**Outdoor security patrol robot: product brief**

**Who needs it**
- A municipal utility guards waterworks, substations and a technology park with too few night staff.
- It buys by tender, runs each robot for years, and repairs it with its own technicians and hand tools.

**What it must do**
- Patrol paved ground without a driver at 1.4 m/s or more, on slopes up to 10 degrees, and climb 20 mm kerb edges.
- Stay parked on 15 degrees without power.
- Run 8 hours on a charge at 48 V. The tender's duty averages 177 W.
- Record all round at all times. A zoom view from at least 1.1 m up must turn endlessly, reach 80 degrees up and down, swing half round in 4 s, and work at night and in rain.
- Carry 5 kg of accessories on top.

**Safety**
- Stop before it touches a person or object, and before a drop, even if its computer fails.
- If it touches something at creep speed, nothing hard may hit.

**Limits**
- Length 1,100 mm; height 1,600 mm in any camera position; passes gateposts 800 mm apart.
- 120 kg with accessories.
- IP55 to IEC 60529; air from 0 to 40 °C; wind to 20 m/s.

**Must fit**
- Existing docks (48 V, 15 A): sprung contacts touch at 299 (minus), 318 (pilot) and 337 mm (plus) above ground, within 80 mm of the middle.
- The utility's 5G router, 90 x 90 x 190 mm, upright, dry, with no metal round it.

**Volume, price and maker**
- 100 a year, at a bid price below 35,000 euros.
- The maker is a sheet-metal and machine shop. It can't pay for large moulds or press tools, and two fitters build each robot.

# The design

**What slopes and kerbs ask**

I size everything at 120 kg, the most allowed. My estimate is 100 kg, so 105 with accessories. With two driven wheels of 210 mm radius, a 10 degree climb takes 120 × 9.81 × sin 10° × 0.21 / 2 = 21.5 N m a wheel. Parking on 15 degrees takes 32. At a 20 mm edge the wheel's lever is √(210² − 190²) = 89 mm; even with the whole weight on two wheels that is 589 N × 0.0894 = 53 N m. For the structure I take jolts of three times gravity.

Four fixed wheels that skid round are simpler, but they scrub. At 0.5 m wheelbase and 0.7 friction, a turn on the spot costs over 50 N m a side, more than twice the steepest climb. I choose two driven wheels in front and two trailing castors.

Each wheel gets a 400 W servo motor of 1.27 N m and a 30:1 planetary reducer: 1.27 × 30 × 0.9 = 34 N m rated, limited to 60 for a kerb. At 1.6 m/s the wheel turns at 73 rpm and the motor at 2,180, under its 3,000. The reducer carries torque only. The axle runs in two 6205 bearings, 27 mm apart, in an aluminium housing. In a jolt the outer one sees 1,766 × 57.5 / 27 = 3.8 kN, about half its static rating. The 42CrMo4 axle has 20 mm ends; counted as only 16.5 mm beside the key, 60 N m gives 68 MPa. There is no suspension: air tyres and rubber-mounted trays take the shocks. That saves money and costs picture steadiness.

**Stopping without tipping**

The battery is the heaviest single thing I can place. I estimate the centre of mass 159 mm behind the axle and 441 up, with the 13 kg pack between the castors. The castors then lift at 9.81 × 159 / 441 × 0.105 = 0.37 N m a wheel per kilogram: 37 at 100 kg, 45 at 120. With the pack over the axle, the centre moves some 53 mm forward and a 105 kg robot lifts at 26, less than the 34 the drives brake with. So the pack goes to the tail. Even there 37 clears 34 by under a tenth, on an estimate: the centre must be measured first.

The spring brakes hold 1.0 × 30 / 0.9 = 33 N m, just over the 32 for parking. At the top of their setting they give 38, which could lift the castors of an unladen robot when power fails. That window is narrow: every brake must be measured. The castors need brakes too, so that the wheel brakes can be set to 0.9 to 1.0 N m, which gives 30 to 33 a wheel. No lower: parked nose downhill, the castors carry only 7% of the weight and can hold little.

Two safety lidars scan 540 and 95 mm high. Their fields reach 1.4 m ahead of the bumper. A safety relay commands the drives directly, so a stop needs no computer. Down 10 degrees, 34 N m a wheel slows 120 kg at 324 / 120 − 1.70 = 1.0 m/s². With 0.1 s to react, 1.4 m/s takes 1.13 m. From 1.6 m/s it takes 1.45, too far; at 105 kg it takes 1.09. The top speed therefore depends on the weighed mass.

At creep speed, 0.25 m/s, a sprung bumper with a rubber edge takes over. Its 25 mm travel and the edge's 28 mm hollow give 53 mm, and the lamps stand 56 behind the edge's face. The tyres reach 93 mm beyond the nose on each side; past a bumper no wider than the nose they would touch first and trip no switch. So it is 706 mm wide and spans them both. Struck at one end, the bar swings back up to 38 mm there, and still clears the tyre by 17.

**A body without moulds**

A moulded shell would look smoother, but needs metre-long moulds before the first sale. The price and the maker rule that out. I fold the skins from 1.9 mm 5052 aluminium, with flat facets and 2 mm bends, and weld them into shell, tub and two deck halves. A welded frame of 28.6 mm square steel tube carries the loads. Its wall is 1.6 mm, or 3 where it meets heavy plate.

Three shapes at the top of the column are too round and hollow to fold: camera ring, pan base and head housing. They are sand cast in A356, since patterns are cheap at this volume, and machined on their seats. The pod tube is an extrusion, which gets its flat, rib and screw bosses from one small die. Shafts, wheel and pod hubs and the head's side covers are turned. The lidar's cap and the router's foot are printed in ASA. The router stands in ABS pipe of 168 mm, which radio waves pass.

**A head that looks anywhere**

A 152 mm aluminium column lifts the tilt axis to 1,250 mm. Even toward its farthest corner, 0.46 m from the centre of mass, a push of 1,177 × 0.46 / 1.25 = 433 N up there tips the robot, so the column hardly sees more: 433 × 0.6 = 260 N m at the foot's shoulder, some 4 MPa in the tube. Its 4.76 mm wall is there for seats and threads. Eight fixed cameras, 45 degrees apart, record all round; zoom camera and illuminator sit in two pods on one hollow shaft.

Wind of 20 m/s puts about 14 N on the pods. Even with all of it on one pod, 139 mm out, pan needs 2 N m. A stepper gives 0.12 N m at speed; a 2:1 belt alone would make 0.24. I add a 50:1 worm: 0.12 × 100 × 0.35 = 4 N m. The worm's lead angle is only 4 degrees, so the head holds without a brake. There is no slip clutch, so anyone who wrenches a pod round strains the teeth; what they bear must be worked out, and a clutch added if a hand can break them. Pan and tilt use the same worm drive but for one bridge plate, which nearly halves the different parts. The price is lost motion at each reversal, by estimate 0.25 degrees, which shows at full zoom.

Pan turns on two 6007 bearings; a slip ring lets it turn endlessly. Tilt runs in two 6004s, and its leads pass through the shaft's 11 mm bore. A wiper clears the camera's glass.

**Water, heat and repair**

Seams get foam or rubber seals, shafts get lip seals or O-rings. Two fans in the rear hatch draw air through the chin. Four of its six windows are clear of the speaker, with only 1,580 mm² open. Carrying off 80 W at 10 K rise needs 0.0066 m³/s, so 4.2 m/s through the slots. That is tight: the fans' pressure through both mats must be worked out, and the grille opened if it falls short.

The fitters lower the frame into the tub, slide both drive units in from outside, then lower the shell over. Column and head follow as finished units. The trays of electronics and the battery go in last, under a deck lid with six screws, and come out the same way. The battery lifts out once two clamp screws, its fuse and its leads are off. The front tray is a drawer that slides back 314 mm once battery and rear tray are out. Head, camera ring, column and lid each have one keyed plug. Wheels, castors, motors, reducers, sensors and all electronics but four circuit boards are bought, so the utility can replace them for years. One nuisance: whoever resets the pan worm's backlash must also loosen and recentre the slip ring.

**Against the brief**

The model below lacks the changes asked for here and above. It can't be released without them.

- Speed, 10 degree slope: met on the level and, without wind, on the slope itself, 1.6 m/s (1.4 at 120 kg) and 34 N m against 21.5. A 20 m/s headwind takes all 34, so the motors' heat must be worked out. Missed at a ramp's foot and crest, where the lidar and drop sensors slow the robot to 0.25 m/s. Will the buyer accept that?
- Kerb: torque is there, 60 against 53; to be tested, with drop sensors set to ignore 20 mm.
- Parking: to be tested nose downhill, where the brakes give 33 against 32 N m (at least 30 after the changes, with the castors holding the rest). Missed on wet ground nose uphill after backing: with the castors swung forward, the braked tyres carry only some 35% of the weight, so they need a grip of 0.26 / 0.35 = 0.74, which wet ground may not give. Braked castors bring that down to tan 15° = 0.27. How their brakes close without power, and are fed past the swivel, must be worked out.
- Eight hours: 48 × 30 / 177 = 8.1 h when new. Met only by a new, warm pack; missed as it ages. The pack must grow to 177 × 8 / (48 × 0.8) = 37 Ah for a fifth lost to age, plus cold and the new sensors, lamps and brakes. Its place must be worked out, since a taller pack would stand in front of the fans.
- Recording all round: to be tested for overlap. Missed by night at the sides and back, since the head and flood lamps face only forward. Lamps must light the sides and back too; their places and the charge they take must be worked out.
- Zoom view: met, 1.25 m up against 1.1, endless pan, 92 degrees up and down against 80, half a turn in about 3 s against 4. Night and rain to be tested.
- Accessories: not shown. The stiffened lid's strength under 147 N, 5 kg in a jolt, must be worked out, and holes for them must be drilled to suit.
- Obstacles: to be tested ahead, where 1.13 m to stop from 1.4 m/s fits the 1.4 m field. Missed for a barrier's bar between the two scans or well above 540 mm, which no scanner sees. Behind there are only two sonars, and the robot creeps. Missed beside the tail, which nothing watches as it swings round in a turn. A safety-rated 3D sensor must watch the full height ahead, and two more safety lidars the tail's sides and back.
- Drops: on each side, sensors look at the tyre's track 1.4 and 0.39 m ahead of the axle; to be tested. Missed in reverse, where no sensor looks for an edge. The tail needs drop sensors too, placed where the swinging castors don't blind them.
- Soft touch: to be tested ahead. Down 10 degrees, with 4 mm to trip and 0.03 s to react, a stop from 0.3 m/s would need 58 mm at 120 kg, against 53. So the drives hold creep to 0.25 m/s, which needs 4 + 7.5 + 31 = 43. Missed for a barrier's bar above the bumper, which meets lamps, nose or lidar first; the 3D sensor must stop the robot short of it. Missed in a turn, where the tail's hard sides swing out, and in reverse, where the tail has no soft edge and the driven tyres alone would need a grip of 0.8. The castors must brake there too, and the tail needs a bumper that wraps round its sides, clear of the dock's contacts and the swinging castors, within 1,100 mm and narrow enough for the gateposts.
- Size: met by the model; the length and width with a tail bumper and the swing of braked castors must still be checked. Length is 985 of 1,100 and width 708 of 800, or 790 with both castors swung outward; height is 1,383 of 1,600 with the sunshades tipped up. Steering between the posts, with 5 to 46 mm a side, is to be tested.
- Mass: 105 kg by estimate, before the changes; to be weighed.
- IP55, 0 to 40 °C, wind: to be tested, with a 15 A charge at 0 °C; illuminator and air inlet are the hot spots. Wind is missed on slopes, since the stops above are reckoned in still air. From behind, 20 m/s on some 0.5 m² adds about 120 N, 13 N m a wheel: downhill at 120 kg nothing is left to stop with, and parking asks 45 against 33. Acting some 0.55 m up, that wind would also tip a robot parked nose downhill on 15 degrees, with 134 + 66 = 200 N m against the 181 of its weight, so in such wind it must park nose uphill. Brake limits and speeds that follow mass and wind, and a lock that closes only at standstill, must be worked out.
- Dock and router: router met for room, its 127 mm diagonal within the plastic cover's narrowest 129 and its 190 mm under 239; dryness to be tested. The contact strips are 190 mm long at the three heights; whether the docks still reach them past a tail bumper must be checked.
- Repair with hand tools: met for battery and electronics, by screws alone; drives, bearings and head need a trial strip-down.
- 100 a year and price: not costed; parts and the two fitters' hours must be, against 35,000 euros, before a bid. Folded skins, sand patterns, the shared worm drive and bought wheels serve both.

design.py (build123d, millimetres) builds the pieces and their assembly, and ends with product, the parts list, where each made piece names the folder of its shop programs. Its other words: bodies: what moves as one, the first standing still; joins: how the copies of a body hold; joints: a tree, each at 0 in the pose drawn; stops: copies that meet at the end of a range; couples: gears, screws, belts and cables; followers: pushed along until they touch; rolls: how it runs on the floor; springs: their two ends; cables: drawn only; order: each copy with the way it comes from, and how far; show: about six seconds of the product at work; along: threaded on before the wire is fixed; carries: the load of its use; yearly: how many are made in a year; spec: the ratings, loads, sizes and flows of such a product; drives: what moves each axis; tools: tool points with their payload; unit: two parts of one bought reducer or screw. Part 1 of 7:

FILE: design.py
"""Outdoor security patrol robot: two driven wheels, two castors, a folded body, a camera column and a pan-tilt head.

The origin lies on the floor under the middle of the drive axle. The nose points to -y; the robot's left is +x.
"""

import math
from functools import cache

from build123d import *


UP, DOWN, LEFT, RIGHT, FRONT, BACK = (0, 0, 1), (0, 0, -1), (1, 0, 0), (-1, 0, 0), (0, -1, 0), (0, 1, 0)
SIDES = (1, -1)  # left, right
STANDING = (Align.CENTER, Align.CENTER, Align.MIN)
HANGING = (Align.CENTER, Align.CENTER, Align.MAX)


def facing(at, way, across=None):
    """The place at a point, with its z along way and its x along across."""
    return Location(Plane(at, x_dir=across, z_dir=way))


def polar(r, angle):
    return r * math.cos(math.radians(angle)), r * math.sin(math.radians(angle))


def circle_of(r, z, angles, way=UP):
    """Places on a bolt circle."""
    return [facing((*polar(r, a), z), way) for a in angles]


def radial(r, z, angles):
    """Places round a cylinder, looking outward."""
    return [facing((*polar(r, a), z), (*polar(1, a), 0), UP) for a in angles]


# ---- Stock and standards ----
THIN, SKIN, SHEET, STOUT, PLATE, QUARTER_INCH, HEAVY, THICK = 1.21, 1.9, 2.66, 3.04, 4.76, 6.35, 7.94, 9.53  # sheet and plate gauges
BEND_R = 2  # inside radius of the skins' bends
LEAD_IN = 0.5
PITCH = {1.6: 0.35, 2.5: 0.45, 3: 0.5, 4: 0.7, 5: 0.8, 6: 1, 8: 1.25, 10: 1.5, 12: 1.75}  # ISO 261
CLEAR = {1.6: 1.8, 2.5: 2.9, 3: 3.4, 4: 4.5, 5: 5.5, 6: 6.6, 8: 9, 10: 11}  # ISO 273
SUNK_HEAD = 2.24  # ISO 10642, times the thread
CLINCH_HOLE, GROMMET = 5.4, 8  # holes for a self-clinching nut M4 and a grommet
RIVET_HOLE, RIVET_HEAD, RIVET_THREAD = 9, 1.5, (7.5, 14)  # blind rivet nut M6 with a flat head
WELD_NUTS = {8: (14, 6.5), 10: (17, 8)}  # DIN 929: across flats, height
FOAM = 1.5  # a foam seal is so many times as thick as its gap
CORD, CORD_CORNER = 1.5, 2  # O-rings of this cord lie in a chamfer of this size
DIAGONALS = (45, 135, 225, 315)
WHEEL_BEARING, PAN_BEARING, TILT_BEARING, WORM_BEARING = (25, 52, 15), (35, 62, 14), (20, 42, 12), (8, 19, 6)  # 6205, 6007, 6004, 698
RACEWAY = 0.06  # the depth of a ball track, as a part of the difference of the diameters
SEAT = 0.008  # k5 and N7 bearing seats are this tight
SLIP = 0.04  # hubs slide on with this play
SEAL_W = 7  # DIN 3760
# DIN 471 and 472: groove diameter, ring thickness, groove width, ring width, lug height
CLIPS = {12: (11.5, 1, 1.1, 1.8, 3.3), 20: (19, 1.2, 1.3, 2.6, 4), 25: (23.9, 1.2, 1.3, 3, 4.4), 35: (33, 1.5, 1.6, 3.9, 5.6), 52: (55, 2, 2.15, 4.7, 6.7), 62: (65, 2, 2.15, 5.5, 7.3)}
DRIVE_KEY, MOTOR_KEY, HEAD_KEY = (6, 20, 3.5, 6), (5, 16, 3, 5), (6, 16, 2.5, 4)  # DIN 6885, in the hollow shafts its low form: width, length, depth in the shaft, height
DOWEL, PIN_PRESS = 4, 0.02  # holes for pressed pins are reamed so much under

# ---- Wheels ----
WHEEL_R, TYRE_W, WHEEL_X = 210, 80, 310
RIM_R, RIM_W, RIM_LIP_R = 127, 60, 139  # 10 inch rim
SPOKES, TREAD_BLOCKS = 8, 36
WHEEL_BOLT_R = 45
CASTOR_R, CASTOR_W, CASTOR_H, TRAIL = 100, 56, 250, 55
CASTOR_X, CASTOR_Y = 240, 488
CASTOR_PLATE, CASTOR_HOLES = (110, 140, 4), (80, 105)
CASTORS = [Pos(s * CASTOR_X, CASTOR_Y, CASTOR_H) for s in SIDES]
CASTOR_BOLTS = [facing((i * CASTOR_HOLES[0] / 2, j * CASTOR_HOLES[1] / 2, -CASTOR_PLATE[2]), DOWN) for i in SIDES for j in SIDES]

# ---- Shell ----
BODY_X, TAIL_X, FENDER_X = 257, 307, 321  # half widths
NOSE_Y, SHELF_Y, SEAM_Y, TAIL_Y = -265, -110, 158, 575
HEM_Z, CREASE_Z, SHELF_Z = 272, 380, 520
FLARE_Y, SHELL_FLARE_Y = (270, 325), (268, 323)  # tub and shell widen behind the wheels
NOTCH, FENDER_Z = (262, 415), 445  # where the slope runs out over the tyres
LIP_H, LIP_KNEE_Y = 32, (-150, -98)
SEAM_GAP = 1
SLOPE = Vector(0, SHELF_Y - NOSE_Y, SHELF_Z - CREASE_Z).normalized()
SLOPE_OUT = Vector(0, -SLOPE.Z, SLOPE.Y)
OPENING = [(105, -32), (208, 20), (208, 528)]  # in the shelf, under the deck
DOOR, FLAP = (448, 428, 162, 78), (402, 350, 44, 58)  # on the left quarter: y, z, length, height
DOOR_SEAT_X, DOOR_GAP, DOOR_STOP_D = TAIL_X - SKIN - PLATE, 2, 6  # the doors lie flush in a recess; their foam is squeezed by a third, onto spacers
DOOR_X, DOOR_GASKET = DOOR_SEAT_X + DOOR_GAP + PLATE, FOAM * DOOR_GAP
DOOR_LAND = (13, 7)  # the gasket's width at a door's ends, and above and below
DOOR_SCREWS = [facing((DOOR_X, y + s * (l / 2 - 7), z), LEFT) for y, z, l, h in (DOOR, FLAP) for s in SIDES]
LAMP_Z, ROUND_LAMP_X, SQUARE_LAMP_X = 288, 183, 118
ROUND_LAMP_D, SQUARE_LAMP, LAMP_H, LAMP_STUD = 58, (66, 52), 14, 10
LAMP_STUD_AT = Pos(0, 14)  # above the lamp's middle, clear of the seal's ledge
ROUND_LAMPS, SQUARE_LAMPS = ([facing((s * x, NOSE_Y, LAMP_Z), FRONT, LEFT) for s in SIDES] for x in (ROUND_LAMP_X, SQUARE_LAMP_X))
FAR_SENSOR, FAR_WINDOW_Z, FAR_AIM = (34, 22, 44), 31, 19  # under each fender; it looks so many degrees down, at the tyre's track 1400 ahead of the axle
FAR_SENSORS = [facing((s * BODY_X, -150, 436), (s, 0, 0), (0, *polar(-1, FAR_AIM))) for s in SIDES]
FAR_SCREWS = [facing((s * 11, 0, -SKIN), DOWN) for s in SIDES]

# ---- Rear wall ----
REAR = facing((0, TAIL_Y, 0), BACK, RIGHT)  # its y is the height
HATCH_Z, HATCH, HATCH_LAP, HATCH_GAP = 425, (400, 140), 18, 1
HATCH_AT = REAR * Pos(0, 0, HATCH_GAP)
HATCH_SCREWS = [Pos(i * (HATCH[0] / 2 - 9), HATCH_Z + j * (HATCH[1] / 2 - 9), SKIN) for i in (-1, -0.5, 0, 0.5, 1) for j in SIDES]
FAN, FAN_DEEP, FAN_PITCH, FILTER_T = 80, 25, 71.5, 6
FANS = [Pos(s * 90, HATCH_Z) for s in SIDES]
FANS_AT = [HATCH_AT * fan * Pos(0, 0, -FILTER_T) for fan in FANS]
FAN_SCREWS = [fan * Pos(s * FAN_PITCH / 2, s * FAN_PITCH / 2, SKIN) for fan in FANS for s in SIDES]
RELEASE_AT, SWITCH_AT, PANEL_HOLE = Pos(-272, 450), Pos(272, 450), 22.3  # IEC 60947 panel hole
RELEASE_TRAVEL = 15  # the handle lifts both wheel brakes, so that the robot can be pushed
RESET_AT, RESET_TURN = Pos(272, 390), 45  # the key that re-arms the safety relay; whoever turns it stands behind the robot
SONARS, SONAR = [Pos(-s * 272, 330) for s in SIDES], (18, 26)  # thread M18x1, length
CHARGER_AT, CHARGER = Pos(0, 318), (240, 68, 12)
STRIP, STRIP_PITCH = (190, 13), 19
STRIP_SEAT, STRIP_SLEEVE, STRIP_WASHER = 9.8, (8, 10), (12, 1)  # brass sleeves stand 0.2 out of the block, so that the screws clamp metal only
SLEEVE_HOLE = STRIP_SLEEVE[0] + 0.2
STRIPS = [Pos(0, k * STRIP_PITCH, STRIP_SEAT) for k in (-1, 0, 1)]
LUG_T, LUG_BARREL, SPRING_WASHER = 0.8, (5.6, 8, 18), (9, 1)  # the barrel: across, from, to
LUG_SCREWS = (0, 3, 5)  # the strip screws that carry a lead: minus, pilot, plus
STRIP_SCREWS = [Pos(s * 70, 0, STOUT) for s in SIDES]
CHARGER_SCREWS = [Pos(s * (CHARGER[0] / 2 - 10), 0, CHARGER[2]) for s in SIDES]

# ---- Tub ----
TUB_INSET = 6  # the shell laps over it, 4 clear all round
TUB_X, TUB_TAIL_X, TUB_FRONT, TUB_BACK = BODY_X - TUB_INSET, TAIL_X - TUB_INSET, NOSE_Y + TUB_INSET, TAIL_Y - TUB_INSET
TUB_TOP, CHIN_Z, CHIN_Y, BELLY_Z = HEM_Z + 5, 216, -215, 160
SEAL_CLIP, SEAL_BULB, SEAL_SQUEEZE = (1.5, 6), (7, 1), 2  # the tub's edge seal: its clip's wall and depth, its bulb's diameter and wall
SEAL_BITE = 0.3  # clip and bulb are drawn so far into what they press on
SEAL_LEDGE_Z, SEAL_LEDGE_W = TUB_TOP + SEAL_CLIP[0] + SEAL_BULB[0] - SEAL_SQUEEZE, 10  # a ledge in the shell lands on the bulb from above
DRAIN_AT = Pos(0, 250, BELLY_Z + SKIN)
CHIN_DOWN = Vector(0, CHIN_Y - TUB_FRONT, BELLY_Z - CHIN_Z)
CHIN = facing(Vector(0, TUB_FRONT, CHIN_Z) + CHIN_DOWN * 0.45, (0, CHIN_DOWN.Z, -CHIN_DOWN.Y), LEFT)
CHIN_SLOT, CHIN_SLOTS, CHIN_PITCH = (27, 30), 6, 51
SPEAKER_SCREWS = [CHIN * Pos(s * CHIN_PITCH, 0) for s in SIDES]
BELLY, BELLY_HATCH = facing((0, -104, BELLY_Z), DOWN, LEFT), (200, 112)  # the chin's filter mats are changed through it
BELLY_HATCH_AT = BELLY * Pos(0, 0, HATCH_GAP)
BELLY_HATCH_SCREWS = [Pos(i * (BELLY_HATCH[0] / 2 - 9), j * (BELLY_HATCH[1] / 2 - 9), SKIN) for i in (-1, 0, 1) for j in SIDES]
DROP_SENSOR, DROP_TOE = (24, 34, 22), 18  # turned outward by so many degrees, each looks at its tyre's track 390 ahead of the axle
DROP_SENSORS = [Pos(s * 222, -140, BELLY_Z) * Rot(0, 0, s * DROP_TOE) for s in SIDES]
DROP_SCREWS = [Pos(0, s * 10, SKIN) for s in SIDES]

# ---- Frame ----
TUBE, TUBE_WALL, RAIL_WALL, VENT = 28.575, 1.6, 3, 4  # the tubes that are welded to heavy plate have the thicker wall
DRIVE_SHIM = 1.52  # the frame goes into the tub with this much room a side; shims, picked to fit, fill it at the drives
PLATE_X = TUB_X - SKIN - DRIVE_SHIM - HEAVY  # inner face of the drive plates
RAIL_X = PLATE_X - TUBE / 2
PAD_Z = CASTOR_H + SKIN
LOWER_Z, UPPER_Z = PAD_Z + QUARTER_INCH + TUBE / 2, SHELF_Z - SKIN - RIVET_HEAD - TUBE / 2
LOWER_SEAT = LOWER_Z + TUBE / 2 + RIVET_HEAD  # on the heads of the rivet nuts
LOWER_Y, UPPER_Y = (-215, 560), (-90, 560)
POSTS_Y, LOWER_CROSS_Y, MIDDLE_CROSS_Y, UPPER_CROSS_Y = (-74, 285, 544), (-118, 310), 192, (-12, 124, 544)
BUMPER_TUBE_Y = -180
DRIVE_PLATE_Y = (-200, 90)
CASTOR_PAD = (116, 140)
SHELL_SCREWS_Y = (70, 330, 500)
SHELL_SCREWS = [Pos(s * RAIL_X, y, SHELF_Z) for s in SIDES for y in SHELL_SCREWS_Y]
BATTERY, BATTERY_Y, BATTERY_Z = (400, 190, 147), 425, 271  # between the castors, so that the robot tips forward only at 20 degrees
BATTERY_POSTS = [(x, -50, BATTERY[2]) for x in (60, -60, 100, -100)]  # plus and minus, for load and for charge
BATTERY_POST_H, BATTERY_DATA = 10, (0, -50, BATTERY[2])
HANDLE_X, HANDLE, HANDLE_T = 135, (16, 134, 44), 12
FUSE_AT, FUSE_REACH, FUSE = Pos(0, BATTERY_Y, BATTERY_Z + BATTERY_POST_H) * Pos(BATTERY_POSTS[0]), 30, (22, 3)  # on the plus post: the fuse's side, its bar's thickness
CLAMP_W, CLAMP_LIP, CLAMP_GAP = 60, 40, 2
CLAMPS = [Pos(0, BATTERY_Y) * Rot(0, 0, a) for a in (0, 180)]
CLAMP_SCREWS = [Pos(s * RAIL_X, BATTERY_Y, SHELF_Z + SHEET) for s in SIDES]
MOUNT_X, INNER_MOUNT_X, MOUNT, MOUNT_STUD = 188, 160, 20, 18  # rubber mounts, as high as they are wide
FORK_MOUNTS, TAIL_MOUNTS = ([Pos(s * MOUNT_X, y, LOWER_SEAT) for s in SIDES] for y in LOWER_CROSS_Y)
ARM_MOUNTS, INNER_MOUNTS = ([Pos(s * x, MIDDLE_CROSS_Y, LOWER_SEAT) for s in SIDES] for x in (MOUNT_X, INNER_MOUNT_X))
MOUNTS = FORK_MOUNTS + TAIL_MOUNTS + ARM_MOUNTS + INNER_MOUNTS
TRAY_X, TRAY_Z, TRAY_OVER = 200, LOWER_SEAT + MOUNT + PLATE, 12  # both trays and the battery pass the shelf's opening
# The front tray is a drawer: two forks slide under washers in front, and two arms are screwed down under the lid.
TRAY_SPACER, TRAY_WASHER, FORK_PLAY, FORK_FLARE, TRAY_DRAW = (10, 5), (18, 1.6), 0.4, 3, 314
TRAY_GAP, ARM_GAP = 22, 4  # between the trays, where the leads from the tub come up, and round the arms
TRAY_GAP_Y = MIDDLE_CROSS_Y - TRAY_OVER - TRAY_GAP / 2
CONNECTOR_D, COUPLING, SOCKET_STUD, PLUG_L = 30, (24, 5, 15), (22, 14), 58  # keyed round connectors; the coupling thread: across, from, to
SOCKET_PLATE, SOCKET_PLATE_AT = (120, 68), facing((0, UPPER_CROSS_Y[1] + TUBE / 2 + SHEET, 474), BACK, RIGHT)
BODY_SOCKETS = [Pos(-s * 35, -12) for s in SIDES]  # for the column and for the lid

# ---- Drive units; z runs outward from the tub's side ----
DRIVES = [facing((s * TUB_X, 0, WHEEL_R), (s, 0, 0), (0, s, 0)) for s in SIDES]
HOUSING_D, HOUSING_FLANGE, HOUSING_Z = 84, (120, 10), (-18, 48.5)
HOUSING_SCREWS = circle_of(52, HOUSING_FLANGE[1], (30, 150, 210, 330))
REDUCER_SCREWS = circle_of(35, HOUSING_Z[1], (0, 90, 180, 270))  # frame 80 reducer: four M6 on 70, pilot 60
REDUCER_D, REDUCER_L, REDUCER_PILOT, REDUCER_RATIO = 80, 95, 60, 30
MOTOR_SIDE, MOTOR_PILOT, MOTOR_SHAFT = 60, 50, 14  # frame 60 servo: four M5 on 70
MOTOR_Z = HOUSING_Z[0] - REDUCER_L
MOTOR_L, BRAKE_L, ENCODER_L = 78, 33, 22
MOTOR_SCREWS = circle_of(35, MOTOR_Z - 7, DIAGONALS, DOWN)
BRAKE_TORQUE, TOP_SPEED = (1.0, 1.15), 1600  # N m at the motor, least and most; mm a second
WHEEL_SPACER = 12
WHEEL_BEARINGS_Z = (-6, -6 + WHEEL_BEARING[2] + WHEEL_SPACER)
COLLAR_Z, COLLAR_D = WHEEL_BEARINGS_Z[1] + WHEEL_BEARING[2], 30
AXLE_END, AXLE_Z, AXLE_THREAD = 20, (-42, 99), 12
HUB_Z, HUB_FLANGE, HUB_BOSS = (52, 78), (108, 62, 72), 40
AXLE_KEYS_Z = (-28, 65)
WHEEL_AT = Pos(0, 0, WHEEL_X - TUB_X)
WHEEL_DISC, WHEEL_WASHER = 8, 2
WHEEL_BOLTS = circle_of(WHEEL_BOLT_R, HUB_FLANGE[2] + WHEEL_DISC, [a + 180 / SPOKES for a in (0, 90, 180, 270)])

# ---- Bumper ----
BUMPER_X, BUMPER_Y, BUMPER_Z, BUMPER_DEEP = 350, -285, (110, 162), 28  # it spans both tyres
EDGE, EDGE_CORNER = (50, 32), 10  # rubber safety edge: depth, height
EDGE_HOLLOW, EDGE_WALL = 28, 3
BUMPER_TRAVEL = 25
ROD_X, ROD_Z, ROD_D, ROD_COLLAR = 175, sum(BUMPER_Z) / 2, 12, 14
ROD_EYE, ROD_EYE_L, ROD_EYE_T, ROD_EYE_HOLE = 19.05, 18, 10, 7.5  # 3/4 inch bar; the hole's play lets the bar cock when one end is struck
ROD_Y, ROD_PIN_Z = BUMPER_Y + BUMPER_DEEP + 1, -10
RODS = [facing((s * ROD_X, ROD_Y, ROD_Z), BACK, LEFT) for s in SIDES]
ROD_PINS = [Pos(s * ROD_X, ROD_Y + ROD_PIN_Z, ROD_Z) for s in SIDES]
BUMPER_HALF = BUMPER_Z[1] - ROD_Z
GUIDE, BUSH = (48, 50, 36), (14, 20, 12)
GUIDES = [Pos(s * ROD_X, BUMPER_TUBE_Y, BELLY_Z) for s in SIDES]
GUIDE_SCREWS = [facing((s * 17, 0, -GUIDE[2]), DOWN) for s in SIDES]
SPRING_D, SPRING_WIRE, SPRING_COILS, SPRING_FREE = 18, 1.6, 9, 66  # 23 N each at rest, 59 at the end of the travel
SPRING_L = BUMPER_TUBE_Y - GUIDE[1] / 2 - 1 - ROD_Y
ROD_CLIP = SPRING_L + GUIDE[1] + 2
ROD_CAM, ROD_CAM_ANGLE = 6, 25  # the rod's tapered end lifts a plunger, which then rides on the rod
ROD_L = ROD_CLIP + BUMPER_TRAVEL + ROD_CAM
LIMIT, PLUNGER_D, PLUNGER_L, PLUNGER_LIFT = (30, 44, 32), 7, 10, 2  # limit switches
LIMITS = [Pos(s * (ROD_X - ROD_D / 2 + PLUNGER_LIFT - PLUNGER_L - LIMIT[1] / 2), ROD_Y + ROD_L, BELLY_Z) * Rot(0, 0, s * 90) for s in SIDES]
LIMIT_SCREWS = [Pos(s * 10, 0, SKIN) for s in SIDES]
LIMIT_LEAD, EDGE_LEAD = Pos(0, 14), Pos(0, CHIN_Y + 12, BELLY_Z)

# ---- Lidar ----
PEDESTAL_X, PEDESTAL_Y, PEDESTAL_Z = 61, (-248, -100), 530
# Both scanners hang base up. One looks through the slot between pedestal and cap.
LIDAR_D, LIDAR_CASE_H, LIDAR_H, LIDAR_WINDOW_D, SCAN_DROP = 84, 44, 61, (72, 66), 52  # the scanning plane lies so far from the base
LIDAR_EARS, LIDAR_EAR_R, LIDAR_EAR_W = (5, 9), 52, 12  # four ears, from and to so far from the base
LIDAR_OUTLET_AT, LIDAR_OUTLET = Pos(0, 49, -8), (14, 18, 20)  # a swivel elbow, which lets the lead out up or down
LIDAR_AT = Pos(0, -176, 540 + SCAN_DROP)
LOW_LIDAR_AT = Pos(0, 0, 95 + SCAN_DROP)  # the other looks out under the bumper, from between the wheels, 86 clear of the ground
LIDAR_SCREWS = circle_of(LIDAR_EAR_R, -2, DIAGONALS)
LIDAR_EAR_SEATS = circle_of(LIDAR_EAR_R, -LIDAR_EARS[1], DIAGONALS, DOWN)
LIDAR_SPACER = BELLY_Z - LOW_LIDAR_AT.position.Z + LIDAR_EARS[0]
LOW_LIDAR_FEET = circle_of(LIDAR_EAR_R, BELLY_Z, DIAGONALS, DOWN)
LIDAR_GROMMETS = [Pos(0, (at * LIDAR_OUTLET_AT).position.Y, z) for at, z in ((LIDAR_AT, PEDESTAL_Z), (LOW_LIDAR_AT, BELLY_Z + SKIN))]
CAP_X, CAP_Y, CAP_Z, CAP_BEVEL = 76, (-238, -100), (547, 563, 590), (9, 13)
CAP_LEG = (14, 16)  # at each rear corner, down to the shelf
CAP_SCREWS = [facing((s * 50, -109, PEDESTAL_Z - SKIN), DOWN) for s in SIDES]
PEDESTAL_SCREWS = [facing((s * PEDESTAL_X, y, z), (s, 0, 0)) for s in SIDES for y, z in ((-146, 509), (-186, 473))]
LIDAR_SEAT = facing((0, -176, CREASE_Z + (-176 - NOSE_Y) * SLOPE.Z / SLOPE.Y), SLOPE_OUT, LEFT)
LIDAR_GLAND = LIDAR_SEAT * Pos(0, 0, STOUT)

# ---- Deck ----
DECK_X, DECK_Z, DECK_FALL = 318, 595, 0.11
CROWN = ((146, -28), (224, 650))  # ends of the crease between the level middle and each falling side
DECK_SIDE_Y = (55, 612)
DECK_GAP = 2  # under the rims, between deck and lid, and round the column; seals fill it
SWEEP = (DECK_SIDE_Y[0] - CROWN[0][1]) / (DECK_X - CROWN[0][0])
FACET_X = 111  # the front facet narrows to this at its foot
FACET_Y = CROWN[0][1] - (CROWN[0][0] - FACET_X) * SWEEP
DECK_RAIL, DECK_RAIL_L = (31.75, 4.76), 534
RAIL_SEAL = 1  # foam tape between each rail and the rims
DECK_RAIL_X, DECK_RAIL_Y = DECK_X - SKIN - RAIL_SEAL / FOAM, 337
DECK_RAILS = [facing((s * DECK_RAIL_X, DECK_RAIL_Y, SHELF_Z), UP, (-s, 0, 0)) for s in SIDES]
RAIL_HOLE, RAIL_WASHER = 7, 1.6  # the rails shift 1.5 each way, and are set to the welded deck
RAIL_SCREWS = [Pos(19, y, DECK_RAIL[1]) for y in (-220, 0, 220)]  # set with thread sealant, since nuts lie open under the shelf
LEDGE_Y, SEAM_SEAL_W = (SEAM_Y - 3, SEAM_Y + 20), 15  # the lid's front edge lies on a ledge of the front deck
SEAM_RIBS_Y, SEAM_RIB_Z = (LEDGE_Y[0] - PLATE, LEDGE_Y[1] + 3), 558  # a rib stiffens each side of the seam
DECK_SCREWS_Y, DECK_SCREW_Z, DECK_WASHER = ((88, 142), (176, 430, 588)), SHELF_Z + 21, 0.8
FRONT_DECK_SCREWS, LID_SCREWS = ([facing((s * DECK_X, y, DECK_SCREW_Z), (s, 0, 0)) for s in SIDES for y in ys] for ys in DECK_SCREWS_Y)
ANTENNAS, ANTENNA_D, ANTENNA_H, ANTENNA_STUD = [Pos(s * 165, 360, DECK_Z) for s in SIDES], 20, 627, 16  # M16x1 stud mount
POST_AT, POST_D, POST_H, POST_THREAD = Pos(0, 280, DECK_Z), 25, 106, (15.875, 2.309, 18)  # 5/8-11 survey thread
DOME_D, DOME_H, DOME_LEAD = 154, 46, Pos(10, 34)
STIFFENER_X, STIFFENER_Y, STIFFENER_H = 178, (258, 384), 18  # under the antennas and the post
RECEIVER_AT, RECEIVER = Pos(0, 396, DECK_Z), (134, 72, 36)
BEACONS, BEACON = [Pos(s * 101, 558, DECK_Z) for s in SIDES], (182, 88, (9, 11, 15))
DECK_UNIT_SCREWS = [facing((s * 45, 0, -SKIN), DOWN) for s in SIDES]
ROUTER_AT, ROUTER_H, ROUTER_D, ROUTER_WALL = Pos(-168, 200, DECK_Z + 8), 248, 168.3, 3.4  # 6 inch pipe
LID_T, COVER_RING_T, ROUTER_VENT_D = 4, 10, 6
FOOT_SCREWS = [facing((x, y, -8 - SKIN), DOWN) for x, y in ((54, -2), (62, 25), (14, 50))]
COVER_SCREWS = circle_of(73, -4, (50, 180, 300), DOWN)
ROUTER_SCREWS = [facing((0, s * 30, -4), DOWN) for s in SIDES]
ROUTER_LEAD, LEAD_HOLE, ROUTER_VENT = Pos(24, 0), 12, radial(ROUTER_D / 2, 64, [278])[0]

# ---- Column; its pieces are drawn about their own axis, at their true heights ----
COLUMN_Y = 56
COLUMN = Pos(0, COLUMN_Y)
COLUMN_D, COLUMN_WALL, FOOT_WALL = 152.4, 4.76, 9.53
SEAT_Z = UPPER_Z + TUBE / 2 + PLATE
FOOT_Z, SPIGOT_H = (SEAT_Z + THICK, 655), 45
SOCKET_Z = 928  # the ring's shoulder
COLUMN_Z = (FOOT_Z[1], SOCKET_Z)  # the tube stands on the foot's shoulder, and the ring on the tube
COLUMN_FITS, COLUMN_PLAY = (144, 151.4), 0.05  # the tube is bored below and turned above
FOOT_O_RING, FOOT_REBATE = (148, 2.5), 2
FOOT_BOLTS = circle_of(50, FOOT_Z[0], range(0, 360, 60))
CABLE_WAY = 64
COLUMN_SCREWS = radial(COLUMN_D / 2 - 0.3, COLUMN_Z[0] + SPIGOT_H / 2, DIAGONALS)
STOP_AT, STOP_SEAT, STOP_TRAVEL = radial(COLUMN_D / 2 - 1.8, 855, [105])[0], 32, 5  # the stop button, on the column's back
COLUMN_SHELF_Z, COLUMN_SHELF_W = 882, 50  # it carries the sockets of camera ring and head
COLUMN_SOCKETS = [Pos(s * 27, 0, COLUMN_SHELF_Z) for s in SIDES]
RING_D, RING_BORE, RING_Z = 170, 154, (890, 1050)
RING_SCREWS = radial(RING_D / 2 - 0.3, 914, [a + 22.5 for a in DIAGONALS])
PORT_Z, PORT_D, PORT_THREAD = 961, 37, (20, 1.5)
PORT_PEG_AT, PORT_PEG = Pos(-14.5, 0), 3  # a peg keeps each camera from turning
PORTS = radial(RING_D / 2 - 3, PORT_Z, range(0, 360, 45))
MIC_AT, MIC_D = radial(RING_D / 2, 936, [270])[0], 6
FLANGE, FLANGE_T, FLANGE_R = 176, 15, 8
RING_FLARE = (122, 992)  # the ring flares out to the flange's corners: to this radius, from this height
FLANGE_BOLTS = [Pos(i * 74, j * 74, RING_Z[1] + FLANGE_T) for i in SIDES for j in SIDES]

# ---- Head ----
BASE_D, BASE_BORE, BASE_STEP = 152, 140, (140, 1117)
WEB_Z, PAN_BOSS, BASE_HOLE = (1112, 1126), (76, 1159), 55
PAN_SPACER = 6
PAN_BEARINGS_Z = (WEB_Z[0] + 3, WEB_Z[0] + 3 + PAN_BEARING[2] + PAN_SPACER)
PAN_COLLAR_Z, PAN_COLLAR_D = PAN_BEARINGS_Z[1] + PAN_BEARING[2], 40
SPINDLE_FLANGE, SPINDLE_PILOT, SHAFT_D, SHAFT_BORE = (72, 1161, 1168), 24, 20, 11
SPINDLE_SCREWS = circle_of(28, SPINDLE_FLANGE[1], DIAGONALS, DOWN)
TILT_Z, BARREL_D, BARREL_X, BARREL_WALL, BARREL_MOUTH = 1250, 166, 77, 6, 142
NECK_D, SKIRT_D, SKIRT_Z, SKIRT_BORE = 150, 160, (1119, 1144), 144
FLOOR_SEAT, FLOOR_T, FLOOR_FILLET = 76, 10, 2.5  # a floor closes the neck, and the spindle carries it
HEAD_VENT_AT, HEAD_VENT = facing((0, -53, SPINDLE_FLANGE[2] + 4 - TILT_Z), DOWN), (12, 1.5, 22)  # under the skirt: thread, pitch, seat
HEAD = COLUMN * Pos(0, 0, TILT_Z)
COVER_T, COVER_PILOT, COVER_BOSS = 6, 6, 52
COVERS = [HEAD * facing((s * (BARREL_X - COVER_PILOT), 0, 0), (-s, 0, 0), (0, 0, s)) for s in SIDES]  # z runs inward from the inner face
SIDE_SCREWS = circle_of(76.5, -COVER_PILOT - COVER_T, range(30, 360, 60), DOWN)
TILT_STOP, STOP_PIN_R, STOP_PIN_L, STOP_TRACK = 92, 23, 10, (4.6, 4.5)  # a pin in each pod's hub runs in a track in the cover: width, depth

# ---- Worm drive of pan and tilt; z runs along the wheel's axis, away from the face that carries it ----
WORM_DRIVES = [COLUMN * facing((0, 0, WEB_Z[0]), DOWN, RIGHT), COVERS[0]]
MODULE, WHEEL_TEETH, WORM_D, WORM_L, BACKLASH = 1, 50, 14, 24, 0.04
HELIX = math.degrees(math.asin(MODULE / WORM_D))
GEAR_R = MODULE * WHEEL_TEETH / 2 / math.cos(math.radians(HELIX))
WORM_LEAD = 2 * math.pi * GEAR_R / WHEEL_TEETH
GEAR_SHOULDER, GEAR_SHIM = 9, 1
GEAR_Z, GEAR_NOSE = (GEAR_SHOULDER + GEAR_SHIM, 18, 28), 34
WORM_Y, WORM_Z = GEAR_R + WORM_D / 2, (GEAR_Z[1] + GEAR_Z[2]) / 2
WORM_AT = facing((0, WORM_Y, WORM_Z), LEFT, BACK)
WORM_SPAN, WORM_NECK, WORM_CHAMFER, WORM_FLAT_Z, WORM_END = 22, 10.5, 1.5, 33, 50
BLOCK_X, BLOCK_Y, BLOCK_R, BLOCK_H, BLOCK_BITE = (-31, WORM_SPAN + WORM_BEARING[2]), 19, 67, 39, 28
WORM_SHIM = (13, 18.9, 0.5)  # DIN 988, 13 x 19: on the floor of the bearings' bore, picked to take up the worm's end float
BLOCK_SCREWS, BLOCK_HOLE = [Pos(x, y, BLOCK_H) for x, y in ((-25, 48), (-5, 61), (6, 61))], 4.8
# The block swings on a dowel. An eccentric pin sets the backlash, 0.1 degree at the wheel, and the screws lock it.
PIVOT_AT, ECCENTRIC_AT, PIN_DEEP, PIN_LAND = Pos(17, 59), Pos(-17, 58), 6, 14
ECCENTRIC_BAR, ECCENTRIC_THROW, ECCENTRIC_SLOT = 6.35, 0.4, (1.2, 1.5)
ECCENTRIC_WAY, ECCENTRIC_ROOM = (7.6, 6.4), 8  # in the block: the slot that the pin bears in, and the hole above it
ECCENTRIC_SEAT, ECCENTRIC_PLAY = 5, 0.03  # its greased spigot turns in a reamed hole
KEEPER_AT, KEEPER, ECCENTRIC_PROUD = Pos(-23, 57, BLOCK_H), (9, 0.8), 0.15  # once the pin is set, a screw clamps a washer onto its end
BRIDGE_SCREWS = [Pos(x, 47, BLOCK_H + SHEET) for x in (-10, 12)]
PLATE_SCREWS = [facing((BLOCK_X[1] + PLATE, y, z), LEFT) for y, z in ((50, 30), (32, 6))]
BELT_PITCH, BELT_TEETH, BELT_W, PULLEY_TEETH, BELT_SPAN = 2, 79, 6, (20, 40), 48.6  # GT2
STEPPER_SHIFT, STEPPER_SIDE, STEPPER_L, STEPPER_PITCH, STEPPER_PILOT = 2, 42.3, 40, 31, 22  # NEMA 17
STEPPER_AT = facing((BLOCK_X[1], WORM_Y + STEPPER_SHIFT, WORM_Z + math.sqrt(BELT_SPAN**2 - STEPPER_SHIFT**2)), LEFT, BACK)
STEPPER_SCREWS = [STEPPER_AT * Pos(i * STEPPER_PITCH / 2, j * STEPPER_PITCH / 2, PLATE) for i in SIDES for j in SIDES]
PULLEY_X, PULLEY_FLAT, BELT_LEAN = 34, 0.5, math.degrees(math.asin(STEPPER_SHIFT / BELT_SPAN))
VANE_R, VANE = 20.5, (2, 14)
SENSOR_AT, SENSOR_FORK = Pos(-VANE_R, 0, BLOCK_H + SHEET), (9.6, 6)
SENSOR_SCREWS = [SENSOR_AT * Pos(0, s * 8, 2) for s in SIDES]
SLIP_RING_AT = Pos(0, 0, BLOCK_H + SHEET)
SLIP_RING_SCREWS = circle_of(11.5, BLOCK_H + SHEET + 2, (30, 150, 270))
SLIP_RING_HOLE, SLIP_RING_WASHER = 3.5, (2.7, 6, 0.5)  # the bridge swings with the block; once that is locked, the slip ring centres on the spindle in these holes
BOARD_T = 1.6
AXIS_BOARD, AXIS_BOARD_AT, AXIS_BOARD_HOLES = (70, 42), Pos(0, -36, 50), [(i * 30, j * 16) for i in SIDES for j in SIDES]
AXIS_PLUGS = {"motor": (-16, 16), "zero": (0, 16), "in": (16, 16), "out": (-16, -16), "wiper": (1.5, -15), "lamp": (16, -16)}
AXIS_STANDOFFS = [Pos(x, y + AXIS_BOARD_AT.position.Y) for x, y in AXIS_BOARD_HOLES]

# ---- Pods; z runs forward from the tilt axis, x outward, and y is up in the left pod ----
POD_X, POD_R, POD_WALL, POD_HALF, POD_END = 139, 52, 3.5, 90, 10
PODS = [HEAD * facing((s * POD_X, 0, 0), FRONT, (s, 0, 0)) for s in SIDES]
UPRIGHT_PODS = [HEAD * facing((s * POD_X, 0, 0), FRONT, LEFT) for s in SIDES]
POD_PAD, POD_RIB = (50, 44, 24), (56.5, 8)  # the flat toward the head: outside, inside, half height; the rib under the shade
POD_PORT_R, POD_PORT_D, GASKET = 47, 9, 0.8
HUB_AT = facing((-POD_PAD[0], 0, 0), LEFT, UP)
POD_HUB_FLANGE, POD_HUB_BOSS, POD_LOCK_Z = (56, 5), (32, 15), 10.5
POD_LOCK_R, POD_LOCK_HOLE = 15.5, 4.2  # two screws pass through the hub into the shaft
POD_LOCKS, STOP_PIN_AT = radial(POD_LOCK_R, POD_LOCK_Z, (0, 180)), Pos(0, STOP_PIN_R)
POD_HUB_SCREWS = [facing((i * 20, j * 10, -POD_HUB_FLANGE[1]), DOWN) for i in SIDES for j in SIDES]
SHAFT_X = POD_X - POD_PAD[0] + POD_HUB_BOSS[1] + 1
SHAFT_SLOT = 36
SHAFT_O_RING, SHAFT_GROOVE, SHAFT_GROOVE_X = 17.5, (17.6, 2.15), 89  # an O-ring seals each hub on the shaft
WINDOW_OPEN, WINDOW_D, WINDOW_T = 85, 88, 3
POD_FACE = POD_HALF + GASKET + POD_END
BEZEL_SCREWS, CAP_END_SCREWS = circle_of(POD_PORT_R, POD_FACE, DIAGONALS), circle_of(POD_PORT_R, -POD_FACE, DIAGONALS, DOWN)
MASK_Z = POD_HALF + GASKET
SHADE_Z, SHADE_SWEEP, SHADE_DROP, SHADE_WRAP = (-100, 120), (36, 10), (26, 42), 55
SHADE_SCREWS = [facing((POD_RIB[0] + THIN, 0, z), LEFT) for z in (-57, 32)]
SLED_W, SLED_Y, SLED_FRONT = 52, (-31, 27), 74
SLED_SIDE_H, SLED_SIDE_GAP = 12, 5  # turned-up sides stiffen its floor; they stop so far short of its ends
SLED_LEAD = (0, SLED_Y[0], -48)
SLED_PINS, SLED_PIN = [Pos(s * 19.5, 20.5) for s in SIDES], (3, 24)  # the camera's sled rests in front on two pins of the mask, in grommets
CLIP_AT, CLIP = facing((0, SLED_Y[0] + SKIN, 30), BACK, LEFT), (12, 12, 6)
SLED_SCREWS = [Pos(s * 13, SLED_Y[0] + 9, -MASK_Z + SKIN) for s in SIDES]
CAMERA, LENS_D = (50, 58, 92), 36
CAMERA_SCREWS = [facing((0, SLED_Y[0], z), FRONT) for z in (-10, 50)]
LED_SPOTS, LED_LENS_D = [(i * 12, j * 24) for i in SIDES for j in (-1, 0, 1)], 14
LED_BOARD, LED_BOARD_Z, LED_BOARD_HOLES = (54, 62), SLED_FRONT + 6, [(i * 21.5, j * 13) for i in SIDES for j in SIDES]
THERMAL_PAD, THERMAL_PAD_R = (16, 8, 6.5), 22.5  # soft pads, squeezed between board and sled, take the illuminator's heat to the pod
THERMAL_PADS = [
    Rot(0, 0, a) * Pos(x, THERMAL_PAD_R, (SLED_FRONT + LED_BOARD_Z - THERMAL_PAD[2]) / 2)
    for angles, row in (((0, 180), (-8.5, 8.5)), ((90, 270), (0,))) for a in angles for x in row
]
WIPER_AT, WIPER_SWEEP, BLADE = Pos(0, -37.5, MASK_Z), 88, (18, 57)  # the blade's inner and outer radius span the lens
WIPER_PARK, WIPER_MOTOR_L = 90 + WIPER_SWEEP / 2, 30
WIPER_LEAF, WIPER_PRESET = (5, 0.3), 3  # the arm is a leaf spring, bent so many degrees further than it sits: 0.6 N on the glass
WIPER_SHAFT = (3, 2.5, 12)  # across, over the flat, length
WIPER_SEAT = 4.6  # squeezes the shaft's O-ring by a fifth
WIPER_SCREWS = [WIPER_AT * Pos(s * 4.5, 0, STOUT - 1.6) for s in SIDES]

# ---- Equipment on the trays: place, size, number of sockets ----
MAIN_BOARD, MAIN_BOARD_AT, MAIN_BOARD_RISE = (150, 90), Pos(-122, 255, TRAY_Z), 10
MAIN_BOARD_HOLES = [(i * 70, j * 40) for i in (-1, 0, 1) for j in SIDES]
MAIN_PLUGS = {
    name: (16 * k - 56, y) for y, row in (
        (30, ("left beacon", "right beacon", "left fan", "right fan", "pilot", "computer", "head", "right drive")),
        (-30, ("right lamp", "right flood", "left flood", "left lamp", "supply", "safety", "left drive", "head stop")),
    ) for k, name in enumerate(row)
} | {"battery": (64, -13)}
SERVO, CONVERTER = (120, 76, 40), (96, 44, 30)
SERVO_SOCKETS = ("CAN", "encoder", "brake", "motor", "supply", "safety")
SAFETY_SOCKETS = (
    "main board", "head stop", "right sonar", "reset", "service", "stop button", "brake release", "left sonar", "contactor", "edge",
    "right drive", "right far", "right drop", "right bumper", "lidar", "low lidar", "left bumper", "left drop", "left far", "left drive",
)
FRONT_UNITS = {
    "Servo drive-1": (Pos(116, 102, TRAY_Z), SERVO, len(SERVO_SOCKETS)),
    "Servo drive-2": (Pos(-116, 102, TRAY_Z), SERVO, len(SERVO_SOCKETS)),
    "Converter 24 V-1": (Pos(0, 118, TRAY_Z), CONVERTER, 3),
    "Converter 12 V-1": (Pos(128, -82, TRAY_Z), CONVERTER, 7),
    "Computer-1": (Pos(-103, -36, TRAY_Z), (150, 140, 60), 6),
    "Recorder-1": (Pos(25, -36, TRAY_Z), (100, 140, 45), 3),
    "Network switch-1": (Pos(132, 2, TRAY_Z), (104, 64, 28), 8),
}
REAR_UNITS = {  # with the main board and its fuses, open to the lid
    "Contactor-1": (Pos(116, 220, TRAY_Z), (76, 44, 58), 5),
    "Safety relay-1": (Pos(16, 232, TRAY_Z), (120, 70, 45), len(SAFETY_SOCKETS)),
    "Amplifier-1": (Pos(16, 301, TRAY_Z) * Rot(0, 0, 90), (36, 60, 22), 3),
    "Radio-1": (Pos(117, 288, TRAY_Z), (80, 40, 26), 4),
    "Charge diode-1": (Pos(179, 258, TRAY_Z), (40, 30, 22), 2),
}
UNITS = FRONT_UNITS | REAR_UNITS
EAR, EAR_T = 12, 2


# ======== Sketches and tools that several pieces share ========

def chamfered(corners):
    """The corners of an outline; a third number breaks that corner by so much."""
    points = []
    for before, corner, after in zip(corners[-1:] + corners[:-1], corners, corners[1:] + corners[:1]):
        here = Vector(*corner[:2])
        cuts = [here + (Vector(*p[:2]) - here).normalized() * corner[2] for p in (before, after)] if len(corner) > 2 else [here]
        points += [(p.X, p.Y) for p in cuts]
    return points


def outline(corners, plane=Plane.XY):
    with BuildSketch(plane) as sketch:
        with BuildLine():
            Polyline(*chamfered(list(corners)), close=True)
        make_face()
    return sketch.sketch


def half_section(corners):
    """The sketch of a turned piece, from corners (r, z)."""
    return outline(corners, Plane.XZ)


def mirrored(half):
    """A whole outline from the corners of its left half."""
    return [*half, *[(-p[0], *p[1:]) for p in half[::-1]]]


def clip_groove(d, z, way, r=None):
    """The corners of a circlip's groove that starts at z and runs up (1) or down (-1), in rising order."""
    r, (groove, _, width, _, _) = r or d / 2, CLIPS[d]
    low, high = sorted((z, z + way * width))
    return [(r, low), (groove / 2, low), (groove / 2, high), (r, high)]


@cache
def tapped(d, deep):
    """A blind tapped hole: the thread, three more pitches of core hole, and the drill's point."""
    core, floor = round(d - PITCH[d], 1) / 2, deep + 3 * PITCH[d]
    with BuildPart() as hole:
        revolve(half_section([(0, 1), (d / 2, 1), (d / 2, -deep), (core, -deep), (core, -floor), (0, -floor - 0.6 * core)]), Axis.Z)
    return hole.part


@cache
def pin_hole(d, deep, under=PIN_PRESS):
    """A blind reamed hole for a pin, with the drill's point."""
    r, floor = (d - under) / 2, deep + 2
    with BuildPart() as hole:
        revolve(half_section([(0, 1), (r, 1), (r, -floor), (0, -floor - 0.6 * r)]), Axis.Z)
    return hole.part


@cache
def countersunk(d, deep):
    """The seat of a countersunk screw, with its clearance hole."""
    head, hole = SUNK_HEAD * d / 2, CLEAR[d] / 2
    with BuildPart() as seat:
        revolve(half_section([(0, 0.6), (head + 0.6, 0.6), (hole, hole - head), (hole, -deep), (0, -deep)]), Axis.Z)
    return seat.part


@cache
def keyseat(key, d):
    """The pocket for a key in the +x side of a shaft along z."""
    width, length, deep, high = key
    with BuildPart() as pocket:
        with BuildSketch(Plane.YZ.offset(d / 2 - deep)):
            SlotOverall(length, width, rotation=90)
        extrude(amount=high)
    return pocket.part


def keyway_reach(key, d):
    return d / 2 - key[2] + key[3] + 0.3


def keyed_bore(key, d):
    with BuildSketch() as bore:
        Circle(d / 2)
        Rectangle(keyway_reach(key, d), key[0], align=(Align.MIN, Align.CENTER))
    return bore.sketch


def d_shaft(d, over_flat):
    with BuildSketch() as section:
        Circle(d / 2)
        with Locations((over_flat - d / 2, 0)):
            Rectangle(d, d, align=(Align.MIN, Align.CENTER), mode=Mode.SUBTRACT)
    return section.sketch


def trimmed(panel, start, inward, by):
    """What is left of a panel when a strip is taken off along one edge."""
    depth = [(p - start).dot(inward) - by for p in panel]
    kept = []
    for p, q, a, b in zip(panel, panel[1:] + panel[:1], depth, depth[1:] + depth[:1]):
        kept += [p] * (a >= 0) + ([p + (q - p) * (a / (a - b))] if a * b < 0 else [])
    return kept


def folded(panels, outward, t=SKIN, r=BEND_R):
    """Sheet bent from one blank. Each panel is given by the sharp corners of its outer face, and shares an edge with one before it."""
    sharp = [[Vector(p) for p in panel] for panel in panels]
    normal = Face(Wire.make_polygon(sharp[0])).normal_at()
    flats, normals, bends = list(sharp), [normal * math.copysign(1, normal.dot(Vector(outward)))], []
    for child in range(1, len(sharp)):
        parent, (a, b) = next((k, both) for k in range(child) if len(both := [p for p in sharp[child] if p in sharp[k]]) == 2)
        along = (b - a).normalized()
        middles = [sum(sharp[k], Vector()) / len(sharp[k]) - a for k in (parent, child)]
        u, v = [(m - along * m.dot(along)).normalized() for m in middles]
        angle, hinge, convex = (-u).get_angle(v), (-u).cross(v).normalized(), v.dot(normals[parent]) < 0
        setback = (r + t * convex) * math.tan(math.radians(angle / 2))
        normals.append(normals[parent].rotate(Axis((0, 0, 0), hinge), angle))
        flats[parent], flats[child] = trimmed(flats[parent], a, u, setback), trimmed(flats[child], a, v, setback)
        bends.append((parent, child, a, along, u, v, setback, angle, hinge, convex))
    with BuildPart() as sheet:
        for flat, normal in zip(flats, normals):
            extrude(Face(Wire.make_polygon(flat)), amount=t, dir=-normal)
        for parent, child, a, along, u, v, setback, angle, hinge, convex in bends:
            spans = [[(p - a).dot(along) for p in flats[k] if abs((p - a).dot(w) - setback) < 1e-6] for k, w in ((parent, u), (child, v))]
            p, q = (a + u * setback + along * s for s in (max(map(min, spans)), min(map(max, spans))))
            n = normals[parent]
            add(Solid.revolve(Face(Wire.make_polygon([p, q, q - n * t, p - n * t])), angle, Axis(p + n * (-r - t if convex else r), hinge)))
    return sheet.part


def strip(path, x0, x1):
    """The panels of a strip from x0 to x1 that follows corners (y, z)."""
    return [[(x0, *a), (x1, *a), (x1, *b), (x0, *b)] for a, b in zip(path, path[1:])]

def wall(tops, foot):
    """The panels of an upright band, from its upper corners down to the height foot."""
    return [[a, b, (*b[:2], foot), (*a[:2], foot)] for a, b in zip(tops, tops[1:])]


def slope_y(z, under=0):
    """Where the nose's slope, or a face so far under it, reaches the height z."""
    return NOSE_Y + (z - CREASE_Z) * SLOPE.Y / SLOPE.Z + under / SLOPE.Z


def slope_z(y):
    return CREASE_Z + (y - NOSE_Y) * SLOPE.Z / SLOPE.Y


def crown_x(y):
    (x0, y0), (x1, y1) = CROWN
    return x0 + (x1 - x0) * (y - y0) / (y1 - y0)


def on_deck(x, y, under=0):
    """The point of the deck's top over (x, y)."""
    return x, y, DECK_Z - DECK_FALL * max(abs(x) - crown_x(y), 0) - under


def crowned(level, side):
    """The panels of a deck plate: its level middle and both falling sides, from the corners of the left half."""
    return [[on_deck(*p) for p in mirrored(level)], *[[on_deck(s * x, y) for x, y in level + side] for s in SIDES]]


def unit_screws(name):
    at, (_, length, _), _ = UNITS[name]
    return [at * Pos(0, s * (length + EAR) / 2, EAR_T) for s in SIDES]


def socket_spots(size, count):
    """A row of sockets; more than eight stand in a row at each end."""
    width, length, height = size
    row = count // 2 if count > 8 else count
    return [(((k % row + 0.5) / row - 0.5) * width, SIDES[k // row] * (length / 2 - 10), height) for k in range(count)]


def on(frames, places):
    return [frame * place for frame in frames for place in places]


# ======== Shell ========

def make_hood():
    """Nose, fenders and the shelf under the deck, with a lip down each side."""
    nose, crease, top = (BODY_X, NOSE_Y, HEM_Z), (BODY_X, NOSE_Y, CREASE_Z), (FENDER_X, SHELF_Y, SHELF_Z)
    notch, tip = (NOTCH[0], slope_y(NOTCH[1]), NOTCH[1]), (FENDER_X, slope_y(FENDER_Z), FENDER_Z)
    tail, hem = (FENDER_X, TAIL_Y, SHELF_Z), SHELF_Z - LIP_H
    overhang = [(DECK_X, DECK_SIDE_Y[1], SHELF_Z), (*CROWN[1], SHELF_Z)]
    mitre = [Vector(top) + (Vector(FENDER_X, LIP_KNEE_Y[1], hem) - Vector(top)) * f for f in (0.1, 1)]
    gap = Vector(0, 0.25, 0)
    lips = [[top, tail, (FENDER_X, TAIL_Y, hem), *[p + gap for p in mitre[::-1]]], [tip, top, *[p - gap for p in mitre], (FENDER_X, LIP_KNEE_Y[0], FENDER_Z)]]
    panels = [mirrored([top, tail, *overhang]), mirrored([crease, notch, tip, top]), mirrored([nose, crease])]
    with BuildPart() as hood:
        add(folded(panels + [[(s * x, y, z) for x, y, z in lip] for s in SIDES for lip in lips], UP))
        with BuildSketch(Plane.XY.offset(SHELF_Z)) as opening:
            add(outline(mirrored(OPENING)))
            fillet(opening.vertices(), 12)
        extrude(amount=-SKIN, mode=Mode.SUBTRACT)
        with Locations(*SHELL_SCREWS, *CLAMP_SCREWS):
            Hole(CLEAR[6] / 2, SHEET + SKIN)
        with Locations(*on(DECK_RAILS, RAIL_SCREWS)):
            Hole(CLINCH_HOLE / 2, DECK_RAIL[1] + SKIN)
        with Locations(*on(ROUND_LAMPS + SQUARE_LAMPS, [LAMP_STUD_AT])):
            Hole(CLEAR[LAMP_STUD] / 2, SKIN)
        with Locations(LIDAR_GLAND):
            Hole(LEAD_HOLE / 2, STOUT + SKIN)
    return hood.part


def make_cheek():
    """The side wall behind a drive wheel."""
    front, top = NOSE_Y + SKIN, SHELF_Z - SKIN
    knee = CREASE_Z - SKIN * (1 - SLOPE.Z) / SLOPE.Y
    with BuildPart() as cheek:
        extrude(outline([(front, HEM_Z), (SEAM_Y - SEAM_GAP / 2, HEM_Z), (SEAM_Y - SEAM_GAP / 2, top), (slope_y(top, SKIN), top, 1.5), (front, knee, 1.5)], Plane.YZ), amount=SKIN, dir=LEFT)
        for d, places in ((GROMMET, [Pos()]), (CLEAR[4], FAR_SCREWS)):  # for the far drop sensor
            with Locations(*on(FAR_SENSORS[:1], places)):
                Hole(d / 2, 2 * BODY_X)
    return cheek.part


@cache
def quarter():
    top = SHELF_Z - SKIN
    return folded(wall([(TAIL_X, TAIL_Y - SKIN, top), (TAIL_X, SHELL_FLARE_Y[1], top), (BODY_X, SHELL_FLARE_Y[0], top), (BODY_X, SEAM_Y + SEAM_GAP / 2, top)], HEM_Z), LEFT)


def make_seal_ledge():
    """Half of the ledge that runs round the inside of the shell."""
    shell = mirrored([(BODY_X, NOSE_Y), (BODY_X, SHELL_FLARE_Y[0]), (TAIL_X, SHELL_FLARE_Y[1]), (TAIL_X, TAIL_Y)])
    with BuildPart() as ledge:
        with BuildSketch() as band:
            add(outline(shell))
            offset(amount=-SKIN, kind=Kind.INTERSECTION)
            offset(amount=-SEAL_LEDGE_W, kind=Kind.INTERSECTION, mode=Mode.SUBTRACT)
            fillet(band.vertices().filter_by_position(Axis.Y, SEAM_Y, BATTERY_Y), BEND_R + SKIN)
            split(bisect_by=Plane.YZ)
        extrude(amount=STOUT)
    return ledge.part


def make_left_quarter():
    with BuildPart() as side:
        add(quarter())
        with BuildSketch(Plane.YZ.offset(TAIL_X)):
            for y, z, length, height in (DOOR, FLAP):
                with Locations((y, z)):
                    RectangleRounded(length + 2 * SEAM_GAP, height + 2 * SEAM_GAP, 3 + SEAM_GAP)
        extrude(amount=-SKIN, mode=Mode.SUBTRACT)
    return side.part


def make_right_quarter():
    with BuildPart() as side:
        add(mirror(quarter(), Plane.YZ, mode=Mode.PRIVATE))
    return side.part


def door_surround(x, longer, higher):
    """A plate round both doors, inward from x. Its openings are so much longer and higher than they."""
    with BuildPart() as plate:
        with BuildSketch(Plane.YZ.offset(x)):
            for y, z, length, height in (DOOR, FLAP):
                with Locations((y, z)):
                    RectangleRounded(length + 24, height + 24, 5)
            for y, z, length, height in (DOOR, FLAP):
                with Locations((y, z)):
                    RectangleRounded(length + longer, height + higher, 4, mode=Mode.SUBTRACT)
        extrude(amount=-PLATE)
    return plate.part


def make_door_recess():
    return door_surround(TAIL_X - SKIN, 2 * SEAM_GAP, 2 * SEAM_GAP)


def make_door_frame():
    with BuildPart() as frame:
        add(door_surround(DOOR_SEAT_X, -2 * DOOR_LAND[0], -2 * DOOR_LAND[1]))
        with Locations(*DOOR_SCREWS):
            Hole(3 / 2, 3 * PLATE)
    return frame.part


def door(y, z, length, height, screws):
    with BuildPart() as plate:
        with BuildSketch(Plane.YZ.offset(DOOR_X)):
            with Locations((y, z)):
                RectangleRounded(length, height, 3)
        extrude(amount=-PLATE)
        with Locations(*screws):
            Hole(CLEAR[3] / 2, PLATE)
    return plate.part


def make_side_door():
    return door(*DOOR, DOOR_SCREWS[:2])


def make_service_flap():
    return door(*FLAP, DOOR_SCREWS[2:])
